Hand-over after the visit to a builder of 4U servers and workstations.

They need an air cooler, with its fan and mounting hardware, for one LGA4677 processor that gives off 450 W day and night for five years. With 35 °C air at the inlet, the lid must stay below 80 °C. The regulators beside the socket need some of the moving air too.

**Room.** 135 x 135 mm in plan, centred on the socket, and 160 mm above the lid. Memory modules stand at the edge of that room, so there's no space for fingers at the sides. Mass with mounting hardware: 1.6 kg at most. Servers ship with the cooler fitted, so allow for 25 g shocks.

**Fits on.** The lid is 70 x 50 mm, long side along the air. Four M4 studs stand on 107 mm along the air by 52 mm across, their shoulders 3.2 mm below the lid's top. I took the stud sizes from an installed board; check them against the socket drawing before paying for tools. The socket wants 1,000 to 1,500 N in total, and the force mustn't depend on the technician's feel. The fan header is 4-pin PWM, 12 V, 1 A at most. Their optional air duct hangs on two M3 screws, 101 mm apart across the air, on the cooler's centre line.

**Service.** Everything is done from above with ordinary drivers, server off. A failed fan must be changed without disturbing the processor's paste. Some boards turn the socket end for end, so air may come from either end. They'll want the same cooler on other sockets of similar size later.

Plastics must be UL 94 V-0.

**Business.** 20,000 a year, middle of the market: cost matters, but cooling sells it. The maker builds soldered heat sinks and fans. Its fin press can't stack fewer than six fins of one outline, and oven time allows one soldering pass per cooler.

**Design reasoning**

**450 W in a 135 mm square**

The lid may stand 45 K above the inlet air. If the air itself warms by 17 K, I need 450 / (1.2 x 1,005 x 0.017) = 22 l/s through the fins. That calls for a large, slow fan. A 140 mm fan is wider than the room, so it's a 120 mm fan, 30 thick, standing upright across the air.

The obvious layout is one deep fin tower with the fan on its end. In 135 mm that leaves about 100 mm of fin depth, more than I'll end up with. But the fan then fills the last 30 mm of the room, right over two of the studs at 53.5 mm from the centre, and it must change ends when the air does. I split the tower instead: two towers, each 42.5 deep and 120 wide, with a 35 mm gap for the fan. The studs now lie under the towers' outer edges, where two notches down each stack let a driver reach the nuts. The sink is the same after half a turn, so the fan fits either way round. An arrow on its frame shows the flow.

Solid metal can't lift the heat. Sixteen copper rods of 6 mm would each carry 28 W, and over 80 mm that costs 28 x 0.08 / (390 x 28.3e-6), about 200 K. So I use heat pipes. I allow 60 W for a 6 mm pipe with a sintered wick. Six would carry 75 W each; eight carry 56 W. That's only 4 W inside my guess, and the middle pipes take more than the outer, so the maker must confirm the limit as bent. They lie along the air at 6.8 pitch, so all eight axes fall within the lid's 50 mm width. Each is a U with one leg in each tower. The risers lean out by 22 to 27.5 degrees and spread the legs across the fins.

The fins are aluminium 1050, 0.3 thick at 1.6 pitch. Each tower has 65 full fins, and 130 x 2 faces x 42 cm² gives 1.1 m². In copper, those fins alone would weigh about 1.5 kg, nearly the whole allowance.

The full fins start 37 mm above the lid. The blade tips sweep down to 26 mm, so the lowest arc blows over the base and the regulators. Eight narrow fins a tower, on the middle pipes only, use part of that air.

**Four fin patterns from a press that wants six fins**

Low in each tower the outer pipes still lean, so a round collar won't fit them. Six lower fins have one long slot on each side that takes both outer pipes. Above them come 53 main fins with eight collars, then six upper fins that stand back from the fan screws and hold the cover's anchor. Every stack has six fins or more.

One progressive die family makes the fins, with flanges and collars that set the pitch. Each collar is a keyhole: a needle lays solder paste down its 4 mm small end after the stacks are on the pipes. Nickel plating lets the solder wet the aluminium. Tin-bismuth solder melts low enough for water-filled pipes, and one pass joins the whole sink.

**The base**

A milled copper plate, 72 x 58, covers the lid and holds the lower halves of the pipe seats, with 3.45 mm of copper under the grooves. An aluminium cover, sliced from an extruded profile and milled, closes the seats from above. All seats have a 0.05 mm solder gap. The plate's contact face is skimmed after soldering, when the heat has done its warping.

**Force that doesn't depend on feel**

Arms in one piece with the base would tie the cooler to one socket. I put four tapped ears on the base cover and screw two flat brackets under them; another socket needs only other brackets, and nuts for its studs, if those stand under the notches.

A plain screw would leave the force to the technician. Here each long nut runs down until its foot stops on the stud's shoulder, and a spring sets the load: 87.5 N/mm x 3.7 mm = 324 N, or 1,295 N for four. If the brackets give 0.3 mm, my estimate, 1,190 N remains.

The nut hangs 14.5 mm outboard of the bracket's screw. That bends the 2.5 mm bracket with 325 x 14.5 = 4,700 N·mm. Across the 14.8 mm net width at the screw hole this is about 305 MPa, and more than double at the hole's edge. So the brackets are blanked from C45 and must be hardened to a yield point well above 610 MPa; the model names only the steel so far. The springs are coiled from 2.2 mm wire.

**A fan that lifts out**

Wire clips on the towers' sides are the usual way to hold a fan, but with only 7.5 mm beside the cooler nobody can reach them. The fan hangs instead from a 1 mm steel cover, stamped in a progressive die. The cover has a raised hat over the fan, which stops air from slipping over the top, a wing on each tower and four tabs. Two captive M5 screws hold it to steel anchors, cold-formed and soldered into the upper fins. Two M3 standoffs under the hat take the duct.

The frame and the seven-bladed impeller are moulded in PBT-GF30 V0. The upper screw holes have the standard 105 pitch; the lower corners are cut back. At the tightest place the blades have 1 mm of tip clearance.

I buy the heat pipes bent and sealed, the motor with two ball bearings, the lead, load nuts, sleeves, clips, screws and standoffs.

**Order of assembly**

1. Put the anchors in the upper stacks. Spread solder paste in the base cover's grooves, lay the pipes in them, outer ones first, and close them with the contact plate, its grooves pasted too.
2. Slide on short, lower, main and upper fins, lay the paste, reflow, wash and skim.
3. Press and glue the impeller on the loose rotor and balance it. Press and glue the bare stator into the frame, and only then slide in the rotor, so no pressing force passes the bearings. The shaft's clip goes on through a hole in the frame's dish.
4. Fit standoffs and captive screws to the cover, then the fan between its tabs.
5. Build up the brackets with their sprung nuts, screw them under the ears, and lower the fan and cover between the towers.

**Check against the brief**

- Lid below 80 °C: to be tested. I estimate 19 K to the fins, 17 K in the pipes and 4 K in base and paste, so about 75 °C.
- Air for the regulators: to be tested. The fan's lowest arc blows under the full fins, toward them.
- Room: met, 120 x 120 of 135 x 135 in plan and 145 of 160 above the lid, at the highest pipe tip.
- Mass: met. The specification is 1.15 kg without mounting hardware; my sum of the pieces runs nearer 1.23 kg. With 0.14 kg of hardware that's still under 1.4 kg, of 1.6 allowed.
- Socket force: 1,190 to 1,295 N at nominal sizes, against 1,000 to 1,500. Tolerances aren't in that yet: 0.54 mm less spring travel uses up the lower margin, so they must be added up.
- Studs: the nuts match the sizes given. The bracket die waits for the socket drawing.
- Header: met in running, 4.2 W / 12 V = 0.35 A. The starting current is to be tested.
- Duct: met, two M3 threads 101 apart.
- Work from above: met for the cover screws and, with 6 mm free round their axes, the load nuts. Reaching the fan's plug is to be tested, since it depends on where the board has its header.
- Fan change with the paste undisturbed, air from either end: met. Two screws free fan and cover, and the nuts stay tight.
- Other sockets: to be tested. The ears can take other brackets, which are still to be designed.
- V-0: met for the frame and impeller by the moulding grade. For the bought plug, lead and motor it's still to be confirmed.
- Five years' running: to be tested. That's 43,800 hours, for which the motor's maker must state the bearings' life.
- 25 g: to be tested. The fan is held only at its top. I estimate that its foot swings 1.2 mm of the 2.5 mm it has, and the cover may take a slight set beside the tabs. It then needs thicker sheet. The sink's own pull on springs and ears is still to be worked out.
- Six-fin stacks and one soldering pass: met.
- Cost: not costed.

The other weak spot is the ears. Prying raises each screw's pull to about 1,000 N, which bends an ear to about 115 MPa. Its inside corner sees more and may yield slightly. That stays open: the 5 mm ears must grow thicker, or the corner's 1 mm radius larger, before release.

design.py (build123d, millimetres) builds the pieces and their assembly, and ends with product, the parts list, where each made piece names the folder of its shop programs. Its other words: bodies: what moves as one, the first standing still; joins: how the copies of a body hold; joints: a tree, each at 0 in the pose drawn; stops: copies that meet at the end of a range; springs: their two ends; cables: drawn only; order: each copy with the way it comes from, and how far; show: about six seconds of the product at work; prop: only held or worked on; hosted: borne by the machine named in part_of; part_of: the larger machine; yearly: how many are made in a year; spec: the ratings, loads, sizes and flows of such a product; tools: tool points with their payload.

FILE: design.py
"""Dual-tower 4U server CPU cooler. The air runs along +x; heights count from the contact face."""
from math import atan2, cos, degrees, hypot, radians, sin, tan

from build123d import *


# Heat pipes, from the middle outward: leg x, leg y, lean of the risers, height of the tips, end with the dome
PIPE_D, PIPE_PITCH, PIPE_Z, PIPE_BEND = 6, 6.8, 6.5, 12
PIPES = [(45, 9, 22, 143.5, 1), (39, 20.5, 23, 143.5, -1), (39, 32, 25, 145, 1), (39, 43.5, 27.5, 142.5, -1)]
NIPPLE_D = 2.4
SOLDER_GAP = 0.05
SEAT_D = PIPE_D + 2 * SOLDER_GAP
GROOVES = [(i + 0.5) * PIPE_PITCH for i in range(-len(PIPES), len(PIPES))]

# Contact plate, for the lid of LGA4677
PLATE_L, PLATE_W, SLAB_T = 72, 58, 3
NOTCH_L, NOTCH_W = 3.5, 3
BED_L, TONGUE_L, TONGUE_W = 54, 64, 2 * PIPE_PITCH  # the grooves end where the pipes begin to bend
CORNER_R = 2.5

# Base cover
BASE_L, BASE_W, BASE_Z, BASE_TOP = 85, 73, 4.5, 14.5
EAR_TOP, SLOPE_FOOT, SLOPE_TOP, EDGE_R = 9.5, 35.5, 29.5, 0.5
CHANNEL_W = PLATE_W + 0.4
REBATE_Z = 11.3  # room for the bends of the outer pipes
EAR_X, EAR_Y = 39, 33
EAR_HOLES = [(x, y) for x in (-EAR_X, EAR_X) for y in (-EAR_Y, EAR_Y)]
EAR_THREAD = 3  # M3 for the brackets, thread size

# The socket kit as installed: two brackets under the ears, and four sprung nuts for the M4 studs of LGA4677, each under a bay of the fins
NUT_X, NUT_Y = 53.5, 26
BRACKET_T, BRACKET_Y, HEEL_X, BRIDGE_X, BRIDGE_Y, PLATE_PLAY = 2.5, 39.5, 15, 48, 15, 0.5
EAR_SCREW_L, EAR_HEAD_D, EAR_HEAD_H, EAR_SCREW_HOLE = 8, 5.7, 1.65, 3.4  # ISO 7380 M3
NUT_D, NUT_HOLE, NUT_HEAD_D, NUT_HEAD_H, TORX_D = 6, 6.3, 8, 6, 5.6  # T30
SLEEVE_D, SLEEVE_L, FLANGE_H = 8, 8, 1.2
SPRING_D, SPRING_WIRE, SPRING_COILS, SPRING_L, SPRING_FREE = 11, 2.2, 4, 17, 20.7  # 325 N as fitted, to bear that for good
NUT_LIFT, NUT_FOOT, STUD_D, STUD_PITCH, STUD_L = 3, 2.2, 4, 0.7, 8  # the nut's foot stops on the stud's shoulder
CLIP_GROOVE, CLIP_D, CLIP_T, CLIP_MOUTH = 5, 11, 0.7, 4.1  # DIN 6799
BRACKET_Z, SPRING_Z = BASE_Z - BRACKET_T, BASE_Z + SLEEVE_L
NUT_Z, CLIP_Z = SPRING_Z + SPRING_L, BRACKET_Z - NUT_LIFT
NUT_L = NUT_Z - CLIP_Z + NUT_FOOT

# Fins; x counts from the fan's middle plane, and a corner is (x, y, radius)
FIN_T, FIN_PITCH, FIN_Z = 0.3, 1.6, 37
SHORT_FINS, LOWER_FINS, MAIN_FINS, UPPER_FINS = 8, 6, 53, 6
SHORT_Z = FIN_Z - SHORT_FINS * FIN_PITCH
MAIN_Z = FIN_Z + LOWER_FINS * FIN_PITCH
UPPER_Z = MAIN_Z + MAIN_FINS * FIN_PITCH
TOWER_TOP = UPPER_Z + (UPPER_FINS - 1) * FIN_PITCH + FIN_T
OUT_X, IN_X, SIDE_Y, RECESS_X, BAY_X = 60, 17.5, 60, 57.5, 47.5
SHORT_Y, PRONG_Y = 26, 20  # all short fins have one outline
UPPER_IN_X = 20  # the upper fins stand back from the fan screws
NOSE = [(RECESS_X, 7.5, 2), (OUT_X, 13.5, 2), (OUT_X, 19.5, 0.5), (BAY_X, 17, 4)]
SHOULDER = [(BAY_X, 34, 3), (OUT_X, 38.5, 1), (OUT_X, 47, 0.5), (RECESS_X, 48.5, 0.5), (OUT_X, 53, 1),
            (OUT_X, SIDE_Y, 0.5), (46.5, SIDE_Y, 0.5), (48.5, 55.5, 0.6), (41.5, SIDE_Y, 3), (36, SIDE_Y, 3)]
INNER_HOOK = [(29, 55.5, 0.6), (31, SIDE_Y, 0.5)]
LOCK_W, LOCK_GAP, SIDE_LOCKS = 7, 0.8, (24, 53.5)  # two flanges a lock; the fin die folds the hook between them, drawn as a gap
RISER_W, RISER_FROM, RISER_TO, SHORT_RISER_FROM = 7, 27, 47, 14  # openings where pipes lean through the fins
PASTE_D, PASTE_IN = 4, 0.4  # each collar is a keyhole: a needle lays solder paste down its small end, which is wide enough to draw the collar round

# Cover screw, M5, and its anchor in the fins
ANCHOR_X, ANCHOR_THREAD, ANCHOR_PITCH, TRUSS_D, TRUSS_H = 33, 5, 0.8, 11.8, 3.1  # truss head of JIS B 1111
TRUSS_L, WAIST_D, WAIST_L = 14, 3.8, 8.5  # once through the cover's tapped collar, the screw is captive on its waist
ANCHOR_D, ANCHOR_EDGE, ANCHOR_RIM_D, ANCHOR_RIM_T = 11, 0.4, 13.5, 1.1
ANCHOR_L, ANCHOR_TAIL, TAIL_D, TAIL_HOLE = TOWER_TOP - UPPER_Z, 3 * FIN_PITCH, 9, 10  # above and below the upper fins' underside
ANCHOR_BORE, ANCHOR_BORE_L, FUNNEL_D, FUNNEL_L = 5.3, 8, 8.4, 2.7

# Top cover
SHEET_T, SHEET_R = 1, 1
STEP_H = 4  # one thickness of flat between the two bends
HAT_TOP = TOWER_TOP + SHEET_T + STEP_H
WING_Y, WING_FLARE_X, TAB_Y, TAB_R, RELIEF_L = 47.5, 24.5, 48.5, 4.5, 1
PIPE_HOLE, TAB_HOLE = 6.7, 5.2
FAN_PLAY, COLLAR_H = 0.3, 1.2
STANDOFF_Y, STANDOFF_D, STANDOFF_L, STANDOFF_THREAD = 50.5, 4.2, 4, 3

# Fan frame, 120 x 30, upper screws at the standard 105 pitch; its own z runs with the air
FAN_W, FAN_T, FAN_PITCH, FAN_HOLE, FAN_CORNER = 120, 30, 105, 4.3, 4.5
FAN_Z = HAT_TOP - SHEET_T - SHEET_R - FAN_W / 2
FLANGE_T, FLANGE_R, LOW_HOLE, LOW_EDGE = 4.4, 63.5, 42, 46.5
BORE_R, BARREL_R, BELL_R, BELL_L, RIM_T = 57.5, 59.7, 61.5, 7, 1.3
RIB_T, RIB_CLEAR, DRAFT = 1.6, 4, 1.5
FAN_HOLES = [(s * FAN_PITCH / 2, y) for s in (1, -1) for y in (FAN_PITCH / 2, -LOW_HOLE)]
STRUT_Z = FAN_T / 2 - FLANGE_T
STRUT_W, STRUTS, LEAD_ANGLE, LEAD_STRUT_W, LEAD_D, LEAD_R = 4, 4, -45, 6.5, 2.4, 15
DISH_R, WALL, BOSS_Z, ROOT_R = 22, 2, 4, 0.8
EASE_T, EASE_L = 0.4, 4  # the top edges stand clear of the cover's bends
NIPS, NIP_GAP, NIP_D = (26, 42, 58), 2, 1.6  # pairs of ribs that grip the lead
WINDOW_R, WINDOW_L, WINDOW_W = 14, 7, 11.4  # the plug passes the motor's dish
DISH_HOLE = 8  # the way to the clip on the motor's shaft
ARROW = [(1, -4.5), (1, 0.5), (3, 0.5), (0, 4.5)]  # half the arrow that shows the air's way
FAN_SCREW_D, FAN_SCREW_PITCH, FAN_SCREW_L, FAN_HEAD_D, FAN_HEAD_H = 4.8, 1.6, 9.5, 7.5, 2.4  # the usual fan screw, ST4.8
HAT_X = (FAN_T + FAN_PLAY) / 2

# Motor and impeller, in the fan's frame
TUBE_D, SHAFT_D, BOARD_D, BOARD_T, STATOR_D = 9, 3, 37, 1.2, 31
CUP_D, CUP_Z, CUP_L, CUP_T, AIR_GAP, GLUE_GAP = 39, -10, 12, 1, 0.6, 0.08
HUB_R, HUB_RIM, HUB_DRAFT, TIP_R = 21.8, 9.5, 0.7, 56.5
GRIP_D, GRIP, TUBE_GRIPS, TUBE_GRIP_L = 1.6, 0.04, 6, 8  # crush ribs centre and grip cup and tube
BLADES, NOSE_Z, TAIL_Z, TAIL_T, SHUT_OFF = 7, -9, 7, 1, 4
# Aerofoils along a blade: distance from the axis, y of the nose, y of the tail, camber, thickness along the axis
AEROFOILS = [(15, -2, 11.5, 3.5, 3.2), (26, -3, 18.5, 4, 2.6), (37, -6.5, 22, 4.5, 2.1), (48, -15, 22, 5.5, 1.8), (59, -31, 18, 7.5, 1.6)]

# Processor, an LGA4677 package, and the fan's plug, 4 pins at 2.54
CHIP_L, CHIP_W, CHIP_H, SUBSTRATE_T, LID_L, LID_W = 77.5, 56.5, 4.5, 1.5, 70, 50
PLUG_W, PLUG_L, PLUG_H, PIN_PITCH, PLUG_Y = 10.4, 12.5, 4.8, 2.54, 52


def both_sides(corners):
    """A whole outline from its half at +y."""
    return [(x, -y, r) for x, y, r in reversed(corners)] + corners


def pipe_holes(pipes):
    return [(x, side * y) for x, y, *_ in pipes for side in (1, -1)]


def rounded(corners):
    """The face inside corners (x, y) or (x, y, radius)."""
    with BuildSketch() as face:
        with BuildLine():
            FilletPolyline(*[c[:2] for c in corners], radius=[c[2] if len(c) > 2 else 0 for c in corners], close=True)
        make_face()
    return face.sketch


def polar(r, angle):
    return r * cos(radians(angle)), r * sin(radians(angle))


def slope(height, angle):
    return height * tan(radians(angle))


def turned(*profile):
    """The solid of revolution about z of a profile of (r, z) or (r, z, radius)."""
    with BuildPart() as body:
        with BuildSketch(Plane.XZ):
            add(rounded(profile))
        revolve(axis=Axis.Z)
    return body.part


def ring(bore, d, height):
    return turned((bore / 2, 0), (d / 2, 0), (d / 2, height), (bore / 2, height))


def groove_section():
    with BuildSketch(Plane.YZ) as grooves:
        with Locations(*[(y, PIPE_Z) for y in GROOVES]):
            Circle(SEAT_D / 2)
    return grooves.sketch


def make_contact_plate():
    """A slab with notched corners; on it a grooved bed, which runs on under the two middle pipes."""
    x, y = PLATE_L / 2, PLATE_W / 2
    end = both_sides([(x, y - NOTCH_W, 0), (x - NOTCH_L, y - NOTCH_W, CORNER_R), (x - NOTCH_L, y, 0)])
    bed = both_sides([(TONGUE_L / 2, TONGUE_W / 2, 0), (BED_L / 2, TONGUE_W / 2, CORNER_R), (BED_L / 2, y, 0)])
    with BuildPart() as plate:
        for corners, height in ((end, SLAB_T), (bed, PIPE_Z)):
            extrude(rounded(corners + [(-u, -v, r) for u, v, r in corners]), amount=height, dir=(0, 0, 1))
        extrude(groove_section(), amount=x, both=True, mode=Mode.SUBTRACT)
    return plate.part


BASE_SECTION = [(BASE_L / 2, BASE_Z, EDGE_R), (BASE_L / 2, EAR_TOP, EDGE_R), (SLOPE_FOOT, EAR_TOP, 1), (SLOPE_TOP, BASE_TOP, 1)]
BASE_SECTION += [(-x, z, r) for x, z, r in reversed(BASE_SECTION)]


def make_base_cover():
    """The upper half of the pipes' seats, with four ears for the brackets."""
    rebate_w = (CHANNEL_W - TONGUE_W) / 2
    with BuildPart() as cover:
        extrude(Plane.XZ * rounded(BASE_SECTION), amount=BASE_W / 2, both=True)
        Box(BASE_L, CHANNEL_W, 2 * PIPE_Z, mode=Mode.SUBTRACT)  # channel for the contact plate
        with BuildSketch():  # bays between the ears
            with GridLocations(TONGUE_L + BASE_L, 0, 2, 1):
                RectangleRounded(BASE_L, CHANNEL_W, CORNER_R)
        extrude(amount=BASE_TOP, mode=Mode.SUBTRACT)
        with BuildSketch():
            with GridLocations(BED_L + BASE_L, TONGUE_W + rebate_w, 2, 2):
                RectangleRounded(BASE_L, rebate_w, CORNER_R)
        extrude(amount=REBATE_Z, mode=Mode.SUBTRACT)
        extrude(groove_section(), amount=BASE_L / 2, both=True, mode=Mode.SUBTRACT)
        with Locations(*EAR_HOLES):
            Hole(EAR_THREAD / 2)
    return cover.part


BRACKET = both_sides([
    (OUT_X, NUT_Y + NUT_D, 4), (BRIDGE_X, BRACKET_Y, 6), (HEEL_X, BRACKET_Y, 2), (HEEL_X, PLATE_W / 2 + PLATE_PLAY, 2),
    (PLATE_L / 2 + PLATE_PLAY, PLATE_W / 2 + PLATE_PLAY, CORNER_R), (PLATE_L / 2 + PLATE_PLAY, NUT_Y - NUT_D / 2, 4), (BRIDGE_X, BRIDGE_Y, 4)])
BRACKET_HOLES = [((x, side * y), d) for x, y, d in ((NUT_X, NUT_Y, NUT_HOLE), (EAR_X, EAR_Y, EAR_SCREW_HOLE)) for side in (1, -1)]


def make_bracket():
    """A bridge with two nuts. Its arms hang on the ears, and their heels bear on the base cover's underside."""
    with BuildPart() as bracket:
        extrude(rounded(BRACKET), amount=BRACKET_T, dir=(0, 0, 1))
        for at, d in BRACKET_HOLES:
            with Locations(at):
                Hole(d / 2)
    return bracket.part


def make_ear_screw():
    with BuildPart() as screw:
        r, head = EAR_THREAD / 2, EAR_HEAD_D / 2
        add(turned((0, -EAR_SCREW_L), (r - 0.35, -EAR_SCREW_L), (r, 0.35 - EAR_SCREW_L), (r, 0), (head, 0), (head, 0.4), (r, EAR_HEAD_H, 0.8), (0, EAR_HEAD_H)))
        with BuildSketch(Plane.XY.offset(EAR_HEAD_H)):
            RegularPolygon(1, 6, major_radius=False)
        extrude(amount=-1, mode=Mode.SUBTRACT)
    return screw.part


def make_load_nut():
    """A long nut with a flanged head on the spring, and a groove for its clip; z counts from the head's underside."""
    r, groove, clip = NUT_D / 2, CLIP_GROOVE / 2, CLIP_Z - NUT_Z
    foot, below = -NUT_L, clip - CLIP_T - 0.05
    with BuildPart() as nut:
        add(turned((0, foot + STUD_L), (STUD_D / 2, foot + STUD_L), (STUD_D / 2, foot), (r, foot), (r, below), (groove, below), (groove, clip), (r, clip),
                   (r, 0), (SPRING_D / 2, 0), (SPRING_D / 2, FLANGE_H), (NUT_HEAD_D / 2, FLANGE_H), (NUT_HEAD_D / 2, NUT_HEAD_H, 0.8), (0, NUT_HEAD_H)))
        with BuildSketch(Plane.XY.offset(NUT_HEAD_H)):
            Circle(TORX_D / 2)
            with PolarLocations(0.55 * TORX_D, 6):
                Circle(0.19 * TORX_D, mode=Mode.SUBTRACT)
        extrude(amount=-NUT_HEAD_H / 2, mode=Mode.SUBTRACT)
    return nut.part


def make_sleeve():
    """It guides the nut, and its flange seats the spring."""
    under = SLEEVE_L - FLANGE_H
    return turned((NUT_HOLE / 2, 0), (SLEEVE_D / 2, 0), (SLEEVE_D / 2, under), (SPRING_D / 2, under), (SPRING_D / 2, SLEEVE_L), (NUT_HOLE / 2, SLEEVE_L))


def make_spring():
    return ring(SPRING_D - 2 * SPRING_WIRE, SPRING_D, SPRING_L)


def make_clip():
    with BuildPart() as clip:
        add(ring(CLIP_GROOVE, CLIP_D, CLIP_T))
        Box(CLIP_D, CLIP_MOUTH, CLIP_D, align=(Align.MIN, Align.CENTER, Align.CENTER), mode=Mode.SUBTRACT)
    return clip.part


def make_heat_pipe(i):
    """A U that lies along x at its origin. Above the last fin, one end is domed, the other necked and sealed."""
    x, y, lean, tip, dome = PIPES[i]
    out, top, end, r = y - (i + 0.5) * PIPE_PITCH, TOWER_TOP - PIPE_Z, tip - TOWER_TOP, PIPE_D / 2
    knee = out / tan(radians(lean))
    with BuildPart() as pipe:
        with BuildLine() as path:
            FilletPolyline((-x, out, top), (-x, out, knee), (-x, 0, 0), (x, 0, 0), (x, out, knee), (x, out, top), radius=PIPE_BEND)
        with BuildSketch(Plane((-x, out, top))):
            Circle(r)
        sweep(path=path.wire())
        with Locations((dome * x, out, top)):
            add(turned((0, 0), (r, 0), (0.8 * r, end, 2), (0, end)))
        with Locations((-dome * x, out, top)):
            add(turned((0, 0), (r, 0), (NIPPLE_D / 2, end / 2, 0.8), (NIPPLE_D / 2, end, 0.8), (0, end)))
    return pipe.part


def lock(x, y, along):
    """The two flanges of a lock at (x, y), on an edge that runs along (dx, dy)."""
    return [[(x + along[0] * s * d / 2, y + along[1] * s * d / 2) for d in (LOCK_GAP, LOCK_W)] for s in (1, -1)]


NOSE_LOCK = lock(RECESS_X, 0, (0, 1))
ALL_LOCKS = NOSE_LOCK + [f for x in SIDE_LOCKS for y in (SIDE_Y, -SIDE_Y) for f in lock(x, y, (1, 0))]
FULL_FIN = both_sides(NOSE + SHOULDER + INNER_HOOK + [(IN_X, SIDE_Y, 0.5)])
UPPER_FIN = both_sides(NOSE + SHOULDER + INNER_HOOK + [(UPPER_IN_X, SIDE_Y, 0.2), (UPPER_IN_X, WING_Y, 0.5), (IN_X, WING_Y, 0.5)])
LEG_X = PIPES[-1][0]
SHORT_FIN = both_sides(NOSE + [
    (BAY_X, PRONG_Y + 2.5, 0.3), (LEG_X + RISER_W / 2, PRONG_Y, 0.5), (LEG_X + RISER_W / 2, SHORT_RISER_FROM, 3),
    (LEG_X - RISER_W / 2, SHORT_RISER_FROM, 3), (LEG_X - RISER_W / 2, SHORT_Y, 0.5), (IN_X, SHORT_Y, 0.5)])
RISER_SLOTS = [(LEG_X, side * (RISER_FROM + RISER_TO) / 2) for side in (1, -1)]


def collars(pipes):
    return [(at, SEAT_D) for at in pipe_holes(pipes)]


def keyhole(d, wall=0):
    with BuildSketch() as hole:
        Circle(d / 2 + wall)
        with Locations((PASTE_IN - d / 2, 0)):
            Circle(PASTE_D / 2 + wall)
    return hole.sketch


SHORT_STACK = dict(outline=SHORT_FIN, count=SHORT_FINS, flanges=NOSE_LOCK, holes=collars(PIPES[:1]))
LOWER_STACK = dict(outline=FULL_FIN, count=LOWER_FINS, flanges=ALL_LOCKS, holes=collars(PIPES[:2]), slots=RISER_SLOTS)  # a stack has six fins at least, so one slot takes both outer pipes
MAIN_STACK = dict(outline=FULL_FIN, count=MAIN_FINS, flanges=ALL_LOCKS, holes=collars(PIPES), bare=[((ANCHOR_X, 0), TAIL_HOLE)])
UPPER_STACK = dict(outline=UPPER_FIN, count=UPPER_FINS, flanges=ALL_LOCKS, flanged=False,
                   holes=collars(PIPES) + [((ANCHOR_X, 0), ANCHOR_D + 2 * SOLDER_GAP)])


def fin_stack(outline, count, flanges, holes, bare=(), slots=(), flanged=True):
    """Zipped fins: flanges and collars reach the next fin, and those of the last one the next stack. Bare holes have no collar."""
    with BuildSketch() as blank:
        add(rounded(outline))
        for at in slots:
            with Locations(at):
                SlotOverall(RISER_TO - RISER_FROM, RISER_W, rotation=90, mode=Mode.SUBTRACT)
        for at, d in holes:
            add(Pos(at) * keyhole(d), mode=Mode.SUBTRACT)
        for at, d in bare:
            with Locations(at):
                Circle(d / 2, mode=Mode.SUBTRACT)
    with BuildPart() as fin:
        plain = extrude(blank.sketch, amount=FIN_T, dir=(0, 0, 1))
        with BuildSketch():
            for (x0, y0), (x1, y1) in flanges:
                with Locations(((x0 + x1) / 2, (y0 + y1) / 2)):
                    Rectangle(abs(x1 - x0) or 2 * FIN_T, abs(y1 - y0) or 2 * FIN_T)
            for at, d in holes:
                add(Pos(at) * keyhole(d, FIN_T))
            add(blank.sketch, mode=Mode.INTERSECT)
        extrude(amount=FIN_PITCH, dir=(0, 0, 1))
    fins = [Pos(0, 0, i * FIN_PITCH) * (fin.part if flanged or i < count - 1 else plain).solid() for i in range(count)]
    return fins[0].fuse(*fins[1:], glue=True)


def make_short_fins():
    return fin_stack(**SHORT_STACK)


def make_lower_fins():
    return fin_stack(**LOWER_STACK)


def make_main_fins():
    return fin_stack(**MAIN_STACK)


def make_upper_fins():
    return fin_stack(**UPPER_STACK)


ANCHOR_SKIN = [(TAIL_D / 2, -ANCHOR_TAIL), (TAIL_D / 2, -ANCHOR_RIM_T), (ANCHOR_RIM_D / 2, -ANCHOR_RIM_T), (ANCHOR_RIM_D / 2, 0), (ANCHOR_D / 2, 0)]
ANCHOR_MOUTH = [(ANCHOR_D / 2, ANCHOR_L - 2 * ANCHOR_EDGE), (ANCHOR_D / 2 - ANCHOR_EDGE, ANCHOR_L), (FUNNEL_D / 2, ANCHOR_L),
                (ANCHOR_BORE / 2, ANCHOR_L - FUNNEL_L), (ANCHOR_BORE / 2, ANCHOR_L - ANCHOR_BORE_L)]


def make_anchor():
    """A tapped bush, soldered in the upper fins with its rim under them. A funnel leads the screw in, which clamps the cover on its top face."""
    return turned(*ANCHOR_SKIN, *ANCHOR_MOUTH, (ANCHOR_THREAD / 2, ANCHOR_L - ANCHOR_BORE_L), (ANCHOR_THREAD / 2, -ANCHOR_TAIL))


WING = both_sides(NOSE + SHOULDER + [(WING_FLARE_X, WING_Y, 3)])
TAB_Z = FAN_Z + FAN_PITCH / 2
TAB = [(TAB_Y, TAB_Z - TAB_R, TAB_R), (SIDE_Y, TAB_Z - TAB_R, TAB_R)]

def make_top_cover():
    """A hat over the fan; on each side a wing steps down onto the tower, and two tabs hang beside the fan."""
    inner, outer, under, big = HAT_X, HAT_X + SHEET_T, HAT_TOP - SHEET_T, SHEET_R + SHEET_T
    crown = [(inner, under, SHEET_R), (0, under), (0, HAT_TOP), (outer, HAT_TOP, big)]
    stepped = crown + [(outer, TOWER_TOP + SHEET_T, SHEET_R), (OUT_X, TOWER_TOP + SHEET_T), (OUT_X, TOWER_TOP), (inner, TOWER_TOP, big)]
    with BuildPart() as cover:
        extrude(Plane.XZ * rounded(stepped), amount=SIDE_Y, both=True)
        extrude(rounded(WING + [(0, WING_Y), (0, -WING_Y)]), amount=HAT_TOP, dir=(0, 0, 1), mode=Mode.INTERSECT)
        with BuildPart(mode=Mode.PRIVATE) as tab:
            extrude(Plane.XZ * rounded(crown + [(outer, 0), (inner, 0)]), amount=SIDE_Y, both=True)
            extrude(Plane.YZ * rounded(TAB + [(SIDE_Y, HAT_TOP), (TAB_Y, HAT_TOP)]), amount=outer, dir=(1, 0, 0), mode=Mode.INTERSECT)
            with Locations(Plane.YZ * Pos(FAN_PITCH / 2, TAB_Z)):
                Hole(TAB_HOLE / 2, 2 * outer)
            with Locations((0, 0, under)):  # the hat runs on between the reliefs
                Box(inner - SHEET_R, SIDE_Y, SHEET_T, align=Align.MIN)
        add([tab.part, tab.part.mirror(Plane.XZ)])
        with BuildSketch(Plane.XY.offset(HAT_TOP)):  # round ends of the reliefs
            with Locations((inner - SHEET_R, 0)), GridLocations(0, WING_Y + TAB_Y, 1, 2):
                SlotOverall(2 * RELIEF_L, TAB_Y - WING_Y)
        extrude(amount=-SHEET_T, mode=Mode.SUBTRACT)
        with Locations(*[(x, y, HAT_TOP) for x, y in pipe_holes(PIPES)]):
            Hole(PIPE_HOLE / 2)
        with Locations((ANCHOR_X, 0, TOWER_TOP)):  # a tapped collar
            Cylinder((ANCHOR_THREAD + SHEET_T) / 2, COLLAR_H, align=(Align.CENTER, Align.CENTER, Align.MAX))
            Hole(ANCHOR_THREAD / 2)
        mirror(about=Plane.YZ)
        with Locations((0, STANDOFF_Y, HAT_TOP), (0, -STANDOFF_Y, HAT_TOP)):
            Hole(STANDOFF_D / 2)
    return cover.part


def fan_throat():
    """The air's way through the frame: narrowest at the struts, with a bell at each end that the sides clip."""
    z, mouth = FAN_T / 2, FAN_W - 2 * RIM_T
    with BuildPart() as throat:
        add(turned((0, -z), (BELL_R, -z), (BORE_R + slope(STRUT_Z + z - BELL_L, HUB_DRAFT), BELL_L - z, BELL_L), (BORE_R, STRUT_Z), (BELL_R - 1, z), (0, z)))
        with BuildPart(mode=Mode.INTERSECT):
            for face, depth in ((Plane.XY.offset(-z), z + STRUT_Z), (Plane.YX.offset(-z), FLANGE_T)):
                with BuildSketch(face):
                    Rectangle(mouth, mouth)
                extrude(amount=depth, taper=DRAFT)
    return throat.part


def frame_body():
    z, far = FAN_T / 2, FAN_W * 0.75
    side = [(BARREL_R, STRUT_Z / 2, FLANGE_T), (BELL_R, STRUT_Z, ROOT_R), (far, STRUT_Z + slope(far - BELL_R, DRAFT), 0), (far, z, 0), (0, z, 0)]
    with BuildPart() as body:
        add(turned(*[(r, -h, radius) for r, h, radius in reversed(side)], *side))
        with BuildSketch(Plane.XY.offset(-z)) as outline:
            Circle(FLANGE_R)
            Rectangle(FAN_W, FAN_W, mode=Mode.INTERSECT)
            with Locations((0, -LOW_EDGE)):
                RectangleRounded(FAN_W, FAN_W / 2 + LOW_EDGE, FAN_CORNER, align=(Align.CENTER, Align.MIN))
            fillet([v for v in outline.vertices() if abs(v.Y + LOW_EDGE) < 0.01 and abs(v.X) < FAN_PITCH / 2], FAN_CORNER)
        extrude(amount=FAN_T, mode=Mode.INTERSECT)
        for x, y in FAN_HOLES:  # a rib between the flanges points at each pair of holes
            with Locations(Rot(0, 0, degrees(atan2(y, x)))):
                Box(hypot(x, y) - RIB_CLEAR, RIB_T, FAN_T - FLANGE_T, align=(Align.MIN, Align.CENTER, Align.CENTER))
        with BuildSketch(Plane.YZ.offset(FAN_W / 2)):
            Polygon(*ARROW, *[(-u, v) for u, v in reversed(ARROW[:-1])], align=None)
        extrude(amount=-1)
    return body.part


def lead_channel():
    """A groove along one strut, which opens into the motor's dish. Its nips take a pull off the lead's solder joints."""
    with BuildPart() as channel:
        with BuildSketch(Plane.XY.offset(FAN_T / 2).rotated((0, 0, LEAD_ANGLE))) as mouth:
            with Locations((LEAD_R - LEAD_D, 0)):
                Rectangle(FAN_W / 2, LEAD_D + 0.3, align=(Align.MIN, Align.CENTER))
        extrude(amount=-LEAD_D - 0.2, taper=DRAFT)
        with BuildSketch(mouth.workplanes[0]):
            with Locations(*[(r, 0) for r in NIPS]), GridLocations(0, NIP_GAP + NIP_D, 1, 2):
                Circle(NIP_D / 2)
        extrude(amount=-FLANGE_T, mode=Mode.SUBTRACT)
    return channel.part


def grips(d, count, z, length):
    """Crush ribs round a seat for the diameter d."""
    with BuildPart() as ribs:
        with BuildSketch(Plane.XY.offset(z)):
            with PolarLocations((d + GRIP_D) / 2 - GRIP, count):
                Circle(GRIP_D / 2)
        extrude(amount=length)
    return ribs.part


def make_fan_frame():
    z = FAN_T / 2
    with BuildPart() as frame:
        add(frame_body())
        add(fan_throat(), mode=Mode.SUBTRACT)
        with BuildPart():  # struts, and the dish and boss that carry the motor
            for i in range(STRUTS):
                with BuildSketch(Plane.XY.offset(STRUT_Z)):
                    with PolarLocations(DISH_R - WALL / 2, 1, LEAD_ANGLE + i * 360 / STRUTS):
                        Rectangle(BELL_R - DISH_R + WALL, STRUT_W if i else LEAD_STRUT_W, align=(Align.MIN, Align.CENTER))
                extrude(amount=FLANGE_T, taper=DRAFT)
            floor, seat, boss, lean = z - WALL, TUBE_D / 2 + GLUE_GAP, TUBE_D / 2 + WALL, slope(FLANGE_T, DRAFT)
            add(turned((0, z), (DISH_R - lean, z), (DISH_R, STRUT_Z), (DISH_R - WALL, STRUT_Z), (DISH_R - WALL - lean, floor, ROOT_R),
                       (boss + 2 * lean, floor, ROOT_R), (boss, BOSS_Z), (seat, BOSS_Z), (seat, floor), (0, floor)))
            add(grips(TUBE_D, TUBE_GRIPS, floor, -TUBE_GRIP_L))
        add(lead_channel(), mode=Mode.SUBTRACT)
        with BuildSketch(Plane.XY.offset(z).rotated((0, 0, LEAD_ANGLE))):
            with Locations((WINDOW_R, 0)):
                RectangleRounded(WINDOW_L, WINDOW_W, 1)
        extrude(amount=-WALL, mode=Mode.SUBTRACT)
        Hole(DISH_HOLE / 2)
        with Locations(*FAN_HOLES):
            Hole(FAN_HOLE / 2)
        with BuildSketch(Plane.YZ):
            Polygon((FAN_W / 2 - EASE_L, z), (FAN_W / 2, z - EASE_T), (FAN_W / 2, z), align=None)
            mirror(about=Plane.XZ)
        extrude(amount=FAN_W / 2, both=True, mode=Mode.SUBTRACT)
    return frame.part


def blade_body():
    """A cambered blade with a round nose and a thin tail, swept forward."""
    with BuildPart() as blade:
        for x, nose, tail, camber, thick in AEROFOILS:
            with BuildSketch(Plane.YZ.offset(x)):
                with BuildLine():
                    for side in (1, -1):
                        swell = 0.6 * side * thick
                        Bezier((nose, NOSE_Z), (nose, NOSE_Z + swell), ((nose + tail) / 2, (NOSE_Z + TAIL_Z) / 2 - camber + swell), (tail, TAIL_Z + side * TAIL_T / 2))
                    Line((tail, TAIL_Z - TAIL_T / 2), (tail, TAIL_Z + TAIL_T / 2))
                make_face()
        loft()
        Cylinder(TIP_R, FAN_T, mode=Mode.INTERSECT)
    return blade.part


def blade_lee():
    """What lies downstream of a blade's mean line. Its sides slope, since the mould's halves shut on them."""
    top, land = HUB_RIM + 1, 0.4
    with BuildPart() as lee:
        for x, nose, tail, camber, _ in AEROFOILS:
            with BuildSketch(Plane.YZ.offset(x)):
                with BuildLine():
                    mean = Bezier((nose - land, NOSE_Z), (nose, NOSE_Z + land / 2), ((nose + tail) / 2, (NOSE_Z + TAIL_Z) / 2 - camber), (tail + land, TAIL_Z + land))
                    Polyline(mean @ 1, (tail + land + slope(top - TAIL_Z, SHUT_OFF), top), (nose - land - slope(top - NOSE_Z, SHUT_OFF), top), mean @ 0)
                make_face()
        loft()
    return lee.part


def hub_body():
    nose, rim = CUP_Z - WALL, HUB_R - 0.05
    return turned((0, nose), (rim - slope(HUB_RIM - nose, HUB_DRAFT), nose, WALL), (rim, HUB_RIM), (0, HUB_RIM))


def hub_lee():
    """In the lee of a blade, the hub is drafted the other way."""
    return turned((0, CUP_Z), (HUB_R + slope(HUB_RIM - CUP_Z, HUB_DRAFT), CUP_Z), (HUB_R, HUB_RIM), (0, HUB_RIM))


def hub_room():
    """The inside of the hub: the motor's cup is pressed between ribs down to its floor, with glue in the gaps."""
    r = CUP_D / 2 + GLUE_GAP
    return turned((0, CUP_Z), (r, CUP_Z), (r + slope(HUB_RIM - CUP_Z, HUB_DRAFT), HUB_RIM), (0, HUB_RIM)) - grips(CUP_D, BLADES, CUP_Z, CUP_L)


def make_impeller():
    """A cup with seven blades."""
    blade = blade_body() + (blade_lee() & hub_lee())
    with BuildPart() as impeller:
        add(hub_body())
        with PolarLocations(0, BLADES):
            add(blade)
        add(hub_room(), mode=Mode.SUBTRACT)
    return impeller.part


def make_motor_stator():
    """Bearing tube, driver board and wound core."""
    tube, bore, board, nose, end = TUBE_D / 2, SHAFT_D / 2 + 0.03, BOSS_Z - BOARD_T, CUP_Z + 2 * CUP_T, FAN_T / 2 - WALL - 0.5
    return turned((bore, nose), (STATOR_D / 2, nose), (STATOR_D / 2, board), (BOARD_D / 2, board), (BOARD_D / 2, BOSS_Z),
                  (tube, BOSS_Z), (tube, end - 0.8), (tube - 0.3, end), (bore, end))


def make_motor_rotor():
    """Steel cup with its ring magnet and shaft."""
    cup, magnet, floor, end = CUP_D / 2, STATOR_D / 2 + AIR_GAP, CUP_Z + CUP_T, FAN_T / 2 - WALL - 1
    return turned((0, CUP_Z), (cup - 0.3, CUP_Z), (cup, CUP_Z + 0.3), (cup, CUP_Z + CUP_L), (magnet, CUP_Z + CUP_L), (magnet, floor),
                  (SHAFT_D / 2, floor), (SHAFT_D / 2, end), (0, end))


def cross_screw(d, length, head_d, head_h, rim):
    """A screw with a domed head and a cross recess."""
    with BuildPart() as screw:
        with BuildSketch(Plane.XZ):
            with BuildLine():
                Polyline((0, head_h), (0, -length), (0.4 * d, -length), (d / 2, 0.1 * d - length), (d / 2, 0), (head_d / 2, 0), (head_d / 2, rim))
                TangentArc((0, head_h), (head_d / 2, rim), tangent=(1, 0))
            make_face()
        revolve(axis=Axis.Z)
        for plane in (Plane.XZ, Plane.YZ):
            with BuildSketch(plane):
                Polygon((-d / 2, head_h), (-0.1 * d, head_h - d / 2), (0.1 * d, head_h - d / 2), (d / 2, head_h), align=None)
            extrude(amount=0.1 * d, both=True, mode=Mode.SUBTRACT)
    return screw.part


def make_cover_screw():
    with BuildPart() as screw:
        add(cross_screw(ANCHOR_THREAD, TRUSS_L, TRUSS_D, TRUSS_H, rim=0.6))
        add(ring(WAIST_D, TRUSS_D, -WAIST_L), mode=Mode.SUBTRACT)
    return screw.part


def make_fan_screw():
    return cross_screw(FAN_SCREW_D, FAN_SCREW_L, FAN_HEAD_D, FAN_HEAD_H, rim=1)


def make_standoff():
    return ring(STANDOFF_THREAD, STANDOFF_D, STANDOFF_L)


def make_fan_plug():
    with BuildPart() as plug:
        Box(PLUG_W, PLUG_L, PLUG_H, align=(Align.CENTER, Align.MIN, Align.MIN))
        with Locations(*[(x * PIN_PITCH, 0, PLUG_H) for x in (-1.9, 0.9)]):  # key ribs
            Box(0.7, PLUG_L, 1, align=(Align.CENTER, Align.MIN, Align.MIN))
        with BuildSketch(Plane.XZ.offset(-PLUG_L)):
            with Locations((0, PLUG_H / 2)), GridLocations(PIN_PITCH, 0, 4, 1):
                Rectangle(1.2, 1.2)
        extrude(amount=PLUG_L / 2, mode=Mode.SUBTRACT)
    return plug.part


def make_processor():
    with BuildPart() as chip:
        for length, width, height in ((CHIP_L, CHIP_W, SUBSTRATE_T), (LID_L, LID_W, CHIP_H)):
            with BuildSketch():
                RectangleRounded(length, width, 1)
            extrude(amount=height)
    return chip.part


SEAT = Pos(0, 0, CHIP_H)
SIDES = [SEAT, SEAT * Rot(0, 0, 180)]  # all but the fan is the same after half a turn
FAN = Plane((0, 0, CHIP_H + FAN_Z), x_dir=(0, 1, 0), z_dir=(1, 0, 0)).location


def twice(piece, place):
    return [side * place * piece for side in SIDES]


def at_tabs(piece, x):
    return [copy for y in (1, -1) for copy in twice(piece, Pos(x, y * FAN_PITCH / 2, TAB_Z) * Rot(0, 90, 0))]


def at_corners(piece, x, y, place):
    return [side * Pos(x, way * y) * place * piece for side in SIDES for way in (1, -1)]


def pipe_pair(i):
    return twice(make_heat_pipe(i), Pos(0, (i + 0.5) * PIPE_PITCH, PIPE_Z))


if __name__ == "__main__":
    assembly = Compound(children=[
        SEAT * make_contact_plate(),  # Contact plate-1
        SEAT * make_base_cover(),  # Base cover-1
        *pipe_pair(0),  # Heat pipe A
        *pipe_pair(1),  # Heat pipe B
        *pipe_pair(2),  # Heat pipe C
        *pipe_pair(3),  # Heat pipe D
        *twice(make_short_fins(), Pos(0, 0, SHORT_Z)),  # Short fins
        *twice(make_lower_fins(), Pos(0, 0, FIN_Z)),  # Lower fins
        *twice(make_main_fins(), Pos(0, 0, MAIN_Z)),  # Main fins
        *twice(make_upper_fins(), Pos(0, 0, UPPER_Z)),  # Upper fins
        *twice(make_anchor(), Pos(ANCHOR_X, 0, UPPER_Z)),  # Anchor
        SEAT * make_top_cover(),  # Top cover-1
        *twice(make_standoff(), Pos(0, STANDOFF_Y, HAT_TOP) * Rot(180, 0, 0)),  # Standoff
        *twice(make_cover_screw(), Pos(ANCHOR_X, 0, TOWER_TOP + SHEET_T)),  # Cover screw
        *at_tabs(make_fan_screw(), HAT_X + SHEET_T),  # Fan screw
        FAN * make_fan_frame(),  # Fan frame-1
        FAN * make_motor_stator(),  # Motor stator-1
        FAN * make_motor_rotor(),  # Motor rotor-1
        FAN * make_impeller(),  # Impeller-1
        *twice(make_bracket(), Pos(0, 0, BRACKET_Z)),  # Bracket
        *at_corners(make_ear_screw(), EAR_X, EAR_Y, Pos(0, 0, BRACKET_Z) * Rot(180, 0, 0)),  # Ear screw
        *at_corners(make_sleeve(), NUT_X, NUT_Y, Pos(0, 0, BASE_Z)),  # Sleeve
        *at_corners(make_spring(), NUT_X, NUT_Y, Pos(0, 0, SPRING_Z)),  # Spring
        *at_corners(make_load_nut(), NUT_X, NUT_Y, Pos(0, 0, NUT_Z)),  # Load nut
        *at_corners(make_clip(), NUT_X, NUT_Y, Pos(0, 0, CLIP_Z - CLIP_T) * Rot(0, 0, 180)),  # Clip
        Pos(0, PLUG_Y, 0) * Rot(0, 0, 90) * make_fan_plug(),  # Fan plug-1
        Pos(0, 0, 0) * make_processor(),  # Processor-1
    ])


def on_lead(r, z):
    """A point of the strut that carries the lead."""
    return list((FAN * Pos(*polar(r, LEAD_ANGLE), z)).position)


def thread_pipe(i, side):
    """The step that brings a pipe up between the ears, rolled a little inward, into the base cover's groove."""
    x, y, lean, *_ = PIPES[i]
    groove, roll = (i + 0.5) * PIPE_PITCH, 2
    copy = f"Heat pipe {'ABCD'[i]}-{1 if side > 0 else 2}"
    if i == 0:
        return {"put": [copy], "from": [0, 0, -1], "travel": HAT_TOP}
    return {"put": [copy], "turn": {"at": [0, side * groove, CHIP_H + PIPE_Z], "axis": [side, 0, 0], "angle": roll},
            "path": [[0, -side * 0.2, -1.2], [0, side * (groove - y), (groove - y) / tan(radians(lean - roll))], [0, 0, -HAT_TOP]]}


def from_above(*copies, travel=HAT_TOP):
    return {"put": list(copies), "from": [0, 0, 1], "travel": travel}


def pair(name):
    return f"{name}-1", f"{name}-2"


def at_nut(n, z):
    return list((SIDES[(n - 1) // 2] * Pos(NUT_X, NUT_Y if n % 2 else -NUT_Y, z)).position)


def sprung_bracket(n, way):
    """The group of one bracket with its two nuts, which are pressed down to take their clips."""
    sleeves, springs, nuts, clips = ([f"{name}-{2 * n - 1}", f"{name}-{2 * n}"] for name in ("Sleeve", "Spring", "Load nut", "Clip"))
    return {"group": f"bracket {n}", "steps": [
        {"put": [f"Bracket-{n}"]}, *[from_above(*copies, travel=40) for copies in (sleeves, springs, nuts)], {"put": clips, "from": [way, 0, 0], "travel": 15}]}


NUTS = range(1, 5)
MOTOR = "fan 120 x 30 motor, 12 V 4.2 W 102 CFM 81 Pa, 3000 rpm, PWM, two ball bearings"  # flow and pressure are those of the whole fan
SOCKET_LOAD = 1300  # newtons, from the four springs
FINS = {"material": "aluminium 1050-H14", "finish": "nickel"}
STACK_PIPES = {"Short fins": "A", "Lower fins": "AB", "Main fins": "ABCD", "Upper fins": "ABCD"}
LEAD_Z, LEAD_WAY = FAN_T / 2 - LEAD_D / 2 - 0.1, [0, *polar(1, LEAD_ANGLE)]

product = {
    "name": "Dual-tower 4U server CPU cooler",
    "yearly": 20000,
    "pieces": {
        "Contact plate": {"folder": "contact_plate", "material": "copper", "finish": "nickel"},
        "Base cover": {"folder": "base_cover", "material": "aluminium 6063-T6", "finish": "nickel"},
        # a heat pipe is a sealed tube with a wick and water, drawn solid
        **{f"Heat pipe {kind}": {"bought": f"heat pipe 6 x {length}, sintered wick, bent", "material": "copper", "finish": "nickel", "grams": 25}
           for kind, length in zip("ABCD", (355, 345, 350, 350))},
        "Short fins": {"folder": "short_fins", **FINS},
        "Lower fins": {"folder": "lower_fins", **FINS},
        "Main fins": {"folder": "main_fins", **FINS},
        "Upper fins": {"folder": "upper_fins", **FINS},
        "Anchor": {"folder": "anchor", "material": "cold-heading steel C10C", "finish": "nickel"},
        "Top cover": {"folder": "top_cover", "material": "steel DC01", "finish": "nickel"},
        "Standoff": {"bought": "STANDOFF M3x4"},
        "Cover screw": {"bought": "captive truss head screw M5 x 14, cross recess, locking patch", "material": "steel", "finish": "nickel", "grams": 3,
                        "threads": [{"male": True, "d": ANCHOR_THREAD, "pitch": ANCHOR_PITCH, "from": [0, 0, -WAIST_L], "to": [0, 0, -TRUSS_L]}]},
        "Fan screw": {"bought": "self-tapping fan screw ST4.8 x 9.5, cross recess", "material": "steel", "finish": "blackened steel", "grams": 1.5,
                      "threads": [{"male": True, "d": FAN_SCREW_D, "pitch": -FAN_SCREW_PITCH, "from": [0, 0, 0], "to": [0, 0, -FAN_SCREW_L]}]},
        "Fan frame": {"folder": "fan_frame", "material": "PBT-GF30 V0", "finish": "black plastic"},
        "Impeller": {"folder": "impeller", "material": "PBT-GF30 V0", "finish": "black plastic"},
        "Motor stator": {"bought": MOTOR, "material": "steel", "finish": "copper", "grams": 45},
        "Motor rotor": {"bought": MOTOR, "material": "steel", "finish": "zinc steel", "grams": 35},
        "Bracket": {"folder": "bracket", "material": "steel C45", "finish": "nickel"},
        "Ear screw": {"bought": "ISO7380 M3x8"},  # bought with a locking patch
        "Sleeve": {"bought": "flanged spacer 6.3 x 8 x 8, flange 11", "material": "steel", "finish": "nickel", "grams": 1.6},
        "Spring": {"folder": "spring", "material": "spring steel", "finish": "nickel"},
        "Load nut": {"bought": "captive shoulder nut M4, shoulder 6 x 33, T30", "material": "steel", "finish": "nickel", "grams": 9, "hosted": True,
                     "threads": [{"male": False, "d": STUD_D, "pitch": STUD_PITCH, "from": [0, 0, -NUT_L], "to": [0, 0, STUD_L - NUT_L]}]},
        "Clip": {"bought": "DIN6799 5"},
        "Fan plug": {"bought": "4-pin PWM fan plug, 2.54 pitch", "material": "PA6", "finish": "black plastic", "grams": 1},
        "Processor": {"bought": "processor LGA4677 450 W", "material": "copper", "finish": "dark green paint", "grams": 110, "prop": True},
    },
    "bodies": {"frame": [], "rotor": ["Motor rotor-1", "Impeller-1"], **{f"nut {n}": [f"Load nut-{n}", f"Clip-{n}"] for n in NUTS}},
    "joins": [  # all solder is tin-bismuth paste, reflowed in one pass
        ["Contact plate-1", "Base cover-1", "solder"],
        *[[pipe, block, "solder"] for kind in "ABCD" for pipe in pair(f"Heat pipe {kind}") for block in ("Contact plate-1", "Base cover-1")],
        *[[stack, pipe, "solder"] for name, kinds in STACK_PIPES.items() for stack in pair(name) for kind in kinds for pipe in pair(f"Heat pipe {kind}")],
        *[[anchor, stack, "solder"] for anchor, stack in zip(pair("Anchor"), pair("Upper fins"))],
        *[[standoff, "Top cover-1", "press"] for standoff in pair("Standoff")],  # self-clinching: the sheet flows into a groove under its head
        ["Motor stator-1", "Fan frame-1", "press"], ["Motor stator-1", "Fan frame-1", "glue"],
        ["Impeller-1", "Motor rotor-1", "press"], ["Impeller-1", "Motor rotor-1", "glue"],  # the pair is balanced afterwards
        ["Contact plate-1", "Processor-1", "rests"],  # on paste, pressed down by the four springs
    ],
    "joints": [{"name": "fan", "type": "hinge", "on": "frame", "moves": "rotor", "at": list(FAN.position), "axis": [-1, 0, 0]},
               *[{"name": f"nut {n}", "type": "slide", "on": "frame", "moves": f"nut {n}", "at": at_nut(n, BASE_Z), "axis": [0, 0, 1], "range": [0, NUT_LIFT]} for n in NUTS]],
    "stops": [{"joint": f"nut {n}", "at": NUT_LIFT, "between": [f"Clip-{n}", f"Bracket-{(n + 1) // 2}"]} for n in NUTS],

    # the socket's studs, which belong to the server, hold the nuts down against their springs
    "springs": [{"copy": f"Spring-{n}", "from": ["frame", at_nut(n, SPRING_Z)], "to": [f"nut {n}", at_nut(n, NUT_Z)]} for n in NUTS],
    "cables": [{"d": LEAD_D, "finish": "black plastic", "through": [
        ["frame", on_lead(LEAD_R, BOSS_Z), [1, 0, 0]],
        ["frame", on_lead(DISH_R, LEAD_Z), LEAD_WAY],
        ["frame", on_lead(FLANGE_R + 3, LEAD_Z), LEAD_WAY],
        ["frame", [0, PLUG_Y, PLUG_H / 2], [-1, 0, 0]]]}],
    "order": [
        *[{"group": f"crown {n}", "steps": [{"put": [f"Upper fins-{n}"]}, {"put": [f"Anchor-{n}"], "from": [0, 0, -1], "travel": 15}]} for n in (1, 2)],
        {"group": "sink", "steps": [
            {"put": ["Base cover-1"]},
            *[thread_pipe(i, side) for i in reversed(range(len(PIPES))) for side in (1, -1)],
            {"put": ["Contact plate-1"], "from": [0, 0, -1], "travel": 20},
            *[from_above(*pair(name)) for name in ("Short fins", "Lower fins", "Main fins")],
            from_above("@crown 1", travel=20), from_above("@crown 2", travel=20)]},
        {"group": "wheel", "steps": [
            {"put": ["Motor rotor-1"]},
            {"put": ["Impeller-1"], "from": [-1, 0, 0], "travel": FAN_T}]},
        {"group": "fan", "steps": [
            {"put": ["Fan frame-1"]},
            {"put": ["Motor stator-1"], "from": [-1, 0, 0], "travel": FAN_T},  # pressed home before its rotor, so that no force passes the bearings
            {"put": ["@wheel"], "from": [-1, 0, 0], "travel": FAN_T + 5},  # it slides into the bearings, and takes the motor's own clip through the dish
            {"put": ["Fan plug-1"], "from": [-1, 0, 0], "travel": 20}]},  # it comes on the motor's lead, through the window in the dish
        {"group": "fan module", "steps": [
            {"put": ["Top cover-1"]},
            from_above(*pair("Standoff"), *pair("Cover screw"), travel=20),
            {"put": ["@fan"], "from": [0, 0, -1], "travel": 30},
            {"put": ["Fan screw-1", "Fan screw-3"], "from": [1, 0, 0], "travel": 50},
            {"put": ["Fan screw-2", "Fan screw-4"], "from": [-1, 0, 0], "travel": 50}]},
        sprung_bracket(1, 1), sprung_bracket(2, -1),
        {"group": "cooler", "steps": [
            {"put": ["@sink"]},
            *[{"put": [f"@bracket {n}"], "from": [0, 0, -1], "travel": 45} for n in (1, 2)],
            {"put": [f"Ear screw-{n}" for n in NUTS], "from": [0, 0, -1], "travel": 15},
            from_above("@fan module")]},  # the cover screws ride up on their waists and are then driven home
        {"put": ["Processor-1"]},
        from_above("@cooler", travel=20),
    ],
    "show": [{"move": {"fan": 3600}, "seconds": 6, "steady": True}],
    "part_of": "4U server",
    "spec": {
        "size": [120, 120, 145], "grams": 1150, "volts": 12, "watts": 4.2,
        "mates": [["Contact plate-1", "LGA4677 lid"], ["Load nut-1", "M4"], ["Standoff-1", "M3"], ["Fan plug-1", "4-pin PWM fan header"]],
        "loads": [{"on": f"Bracket-{(n + 1) // 2}", "newtons": SOCKET_LOAD / len(NUTS), "way": [0, 0, -1], "at": at_nut(n, BASE_Z)} for n in NUTS],
        # the swap is that of fan and cover, with the server off; sockets lie either way to the air, so they fit either way round and the frame's arrow tells
        "swap": {"pull": [0, 0, 1], "grip": "Top cover-1", "tools": True, "undo": list(pair("Cover screw"))},
        "air": {"in": [-1, 0, 0], "watts": 450, "rise": 17},
    },
}
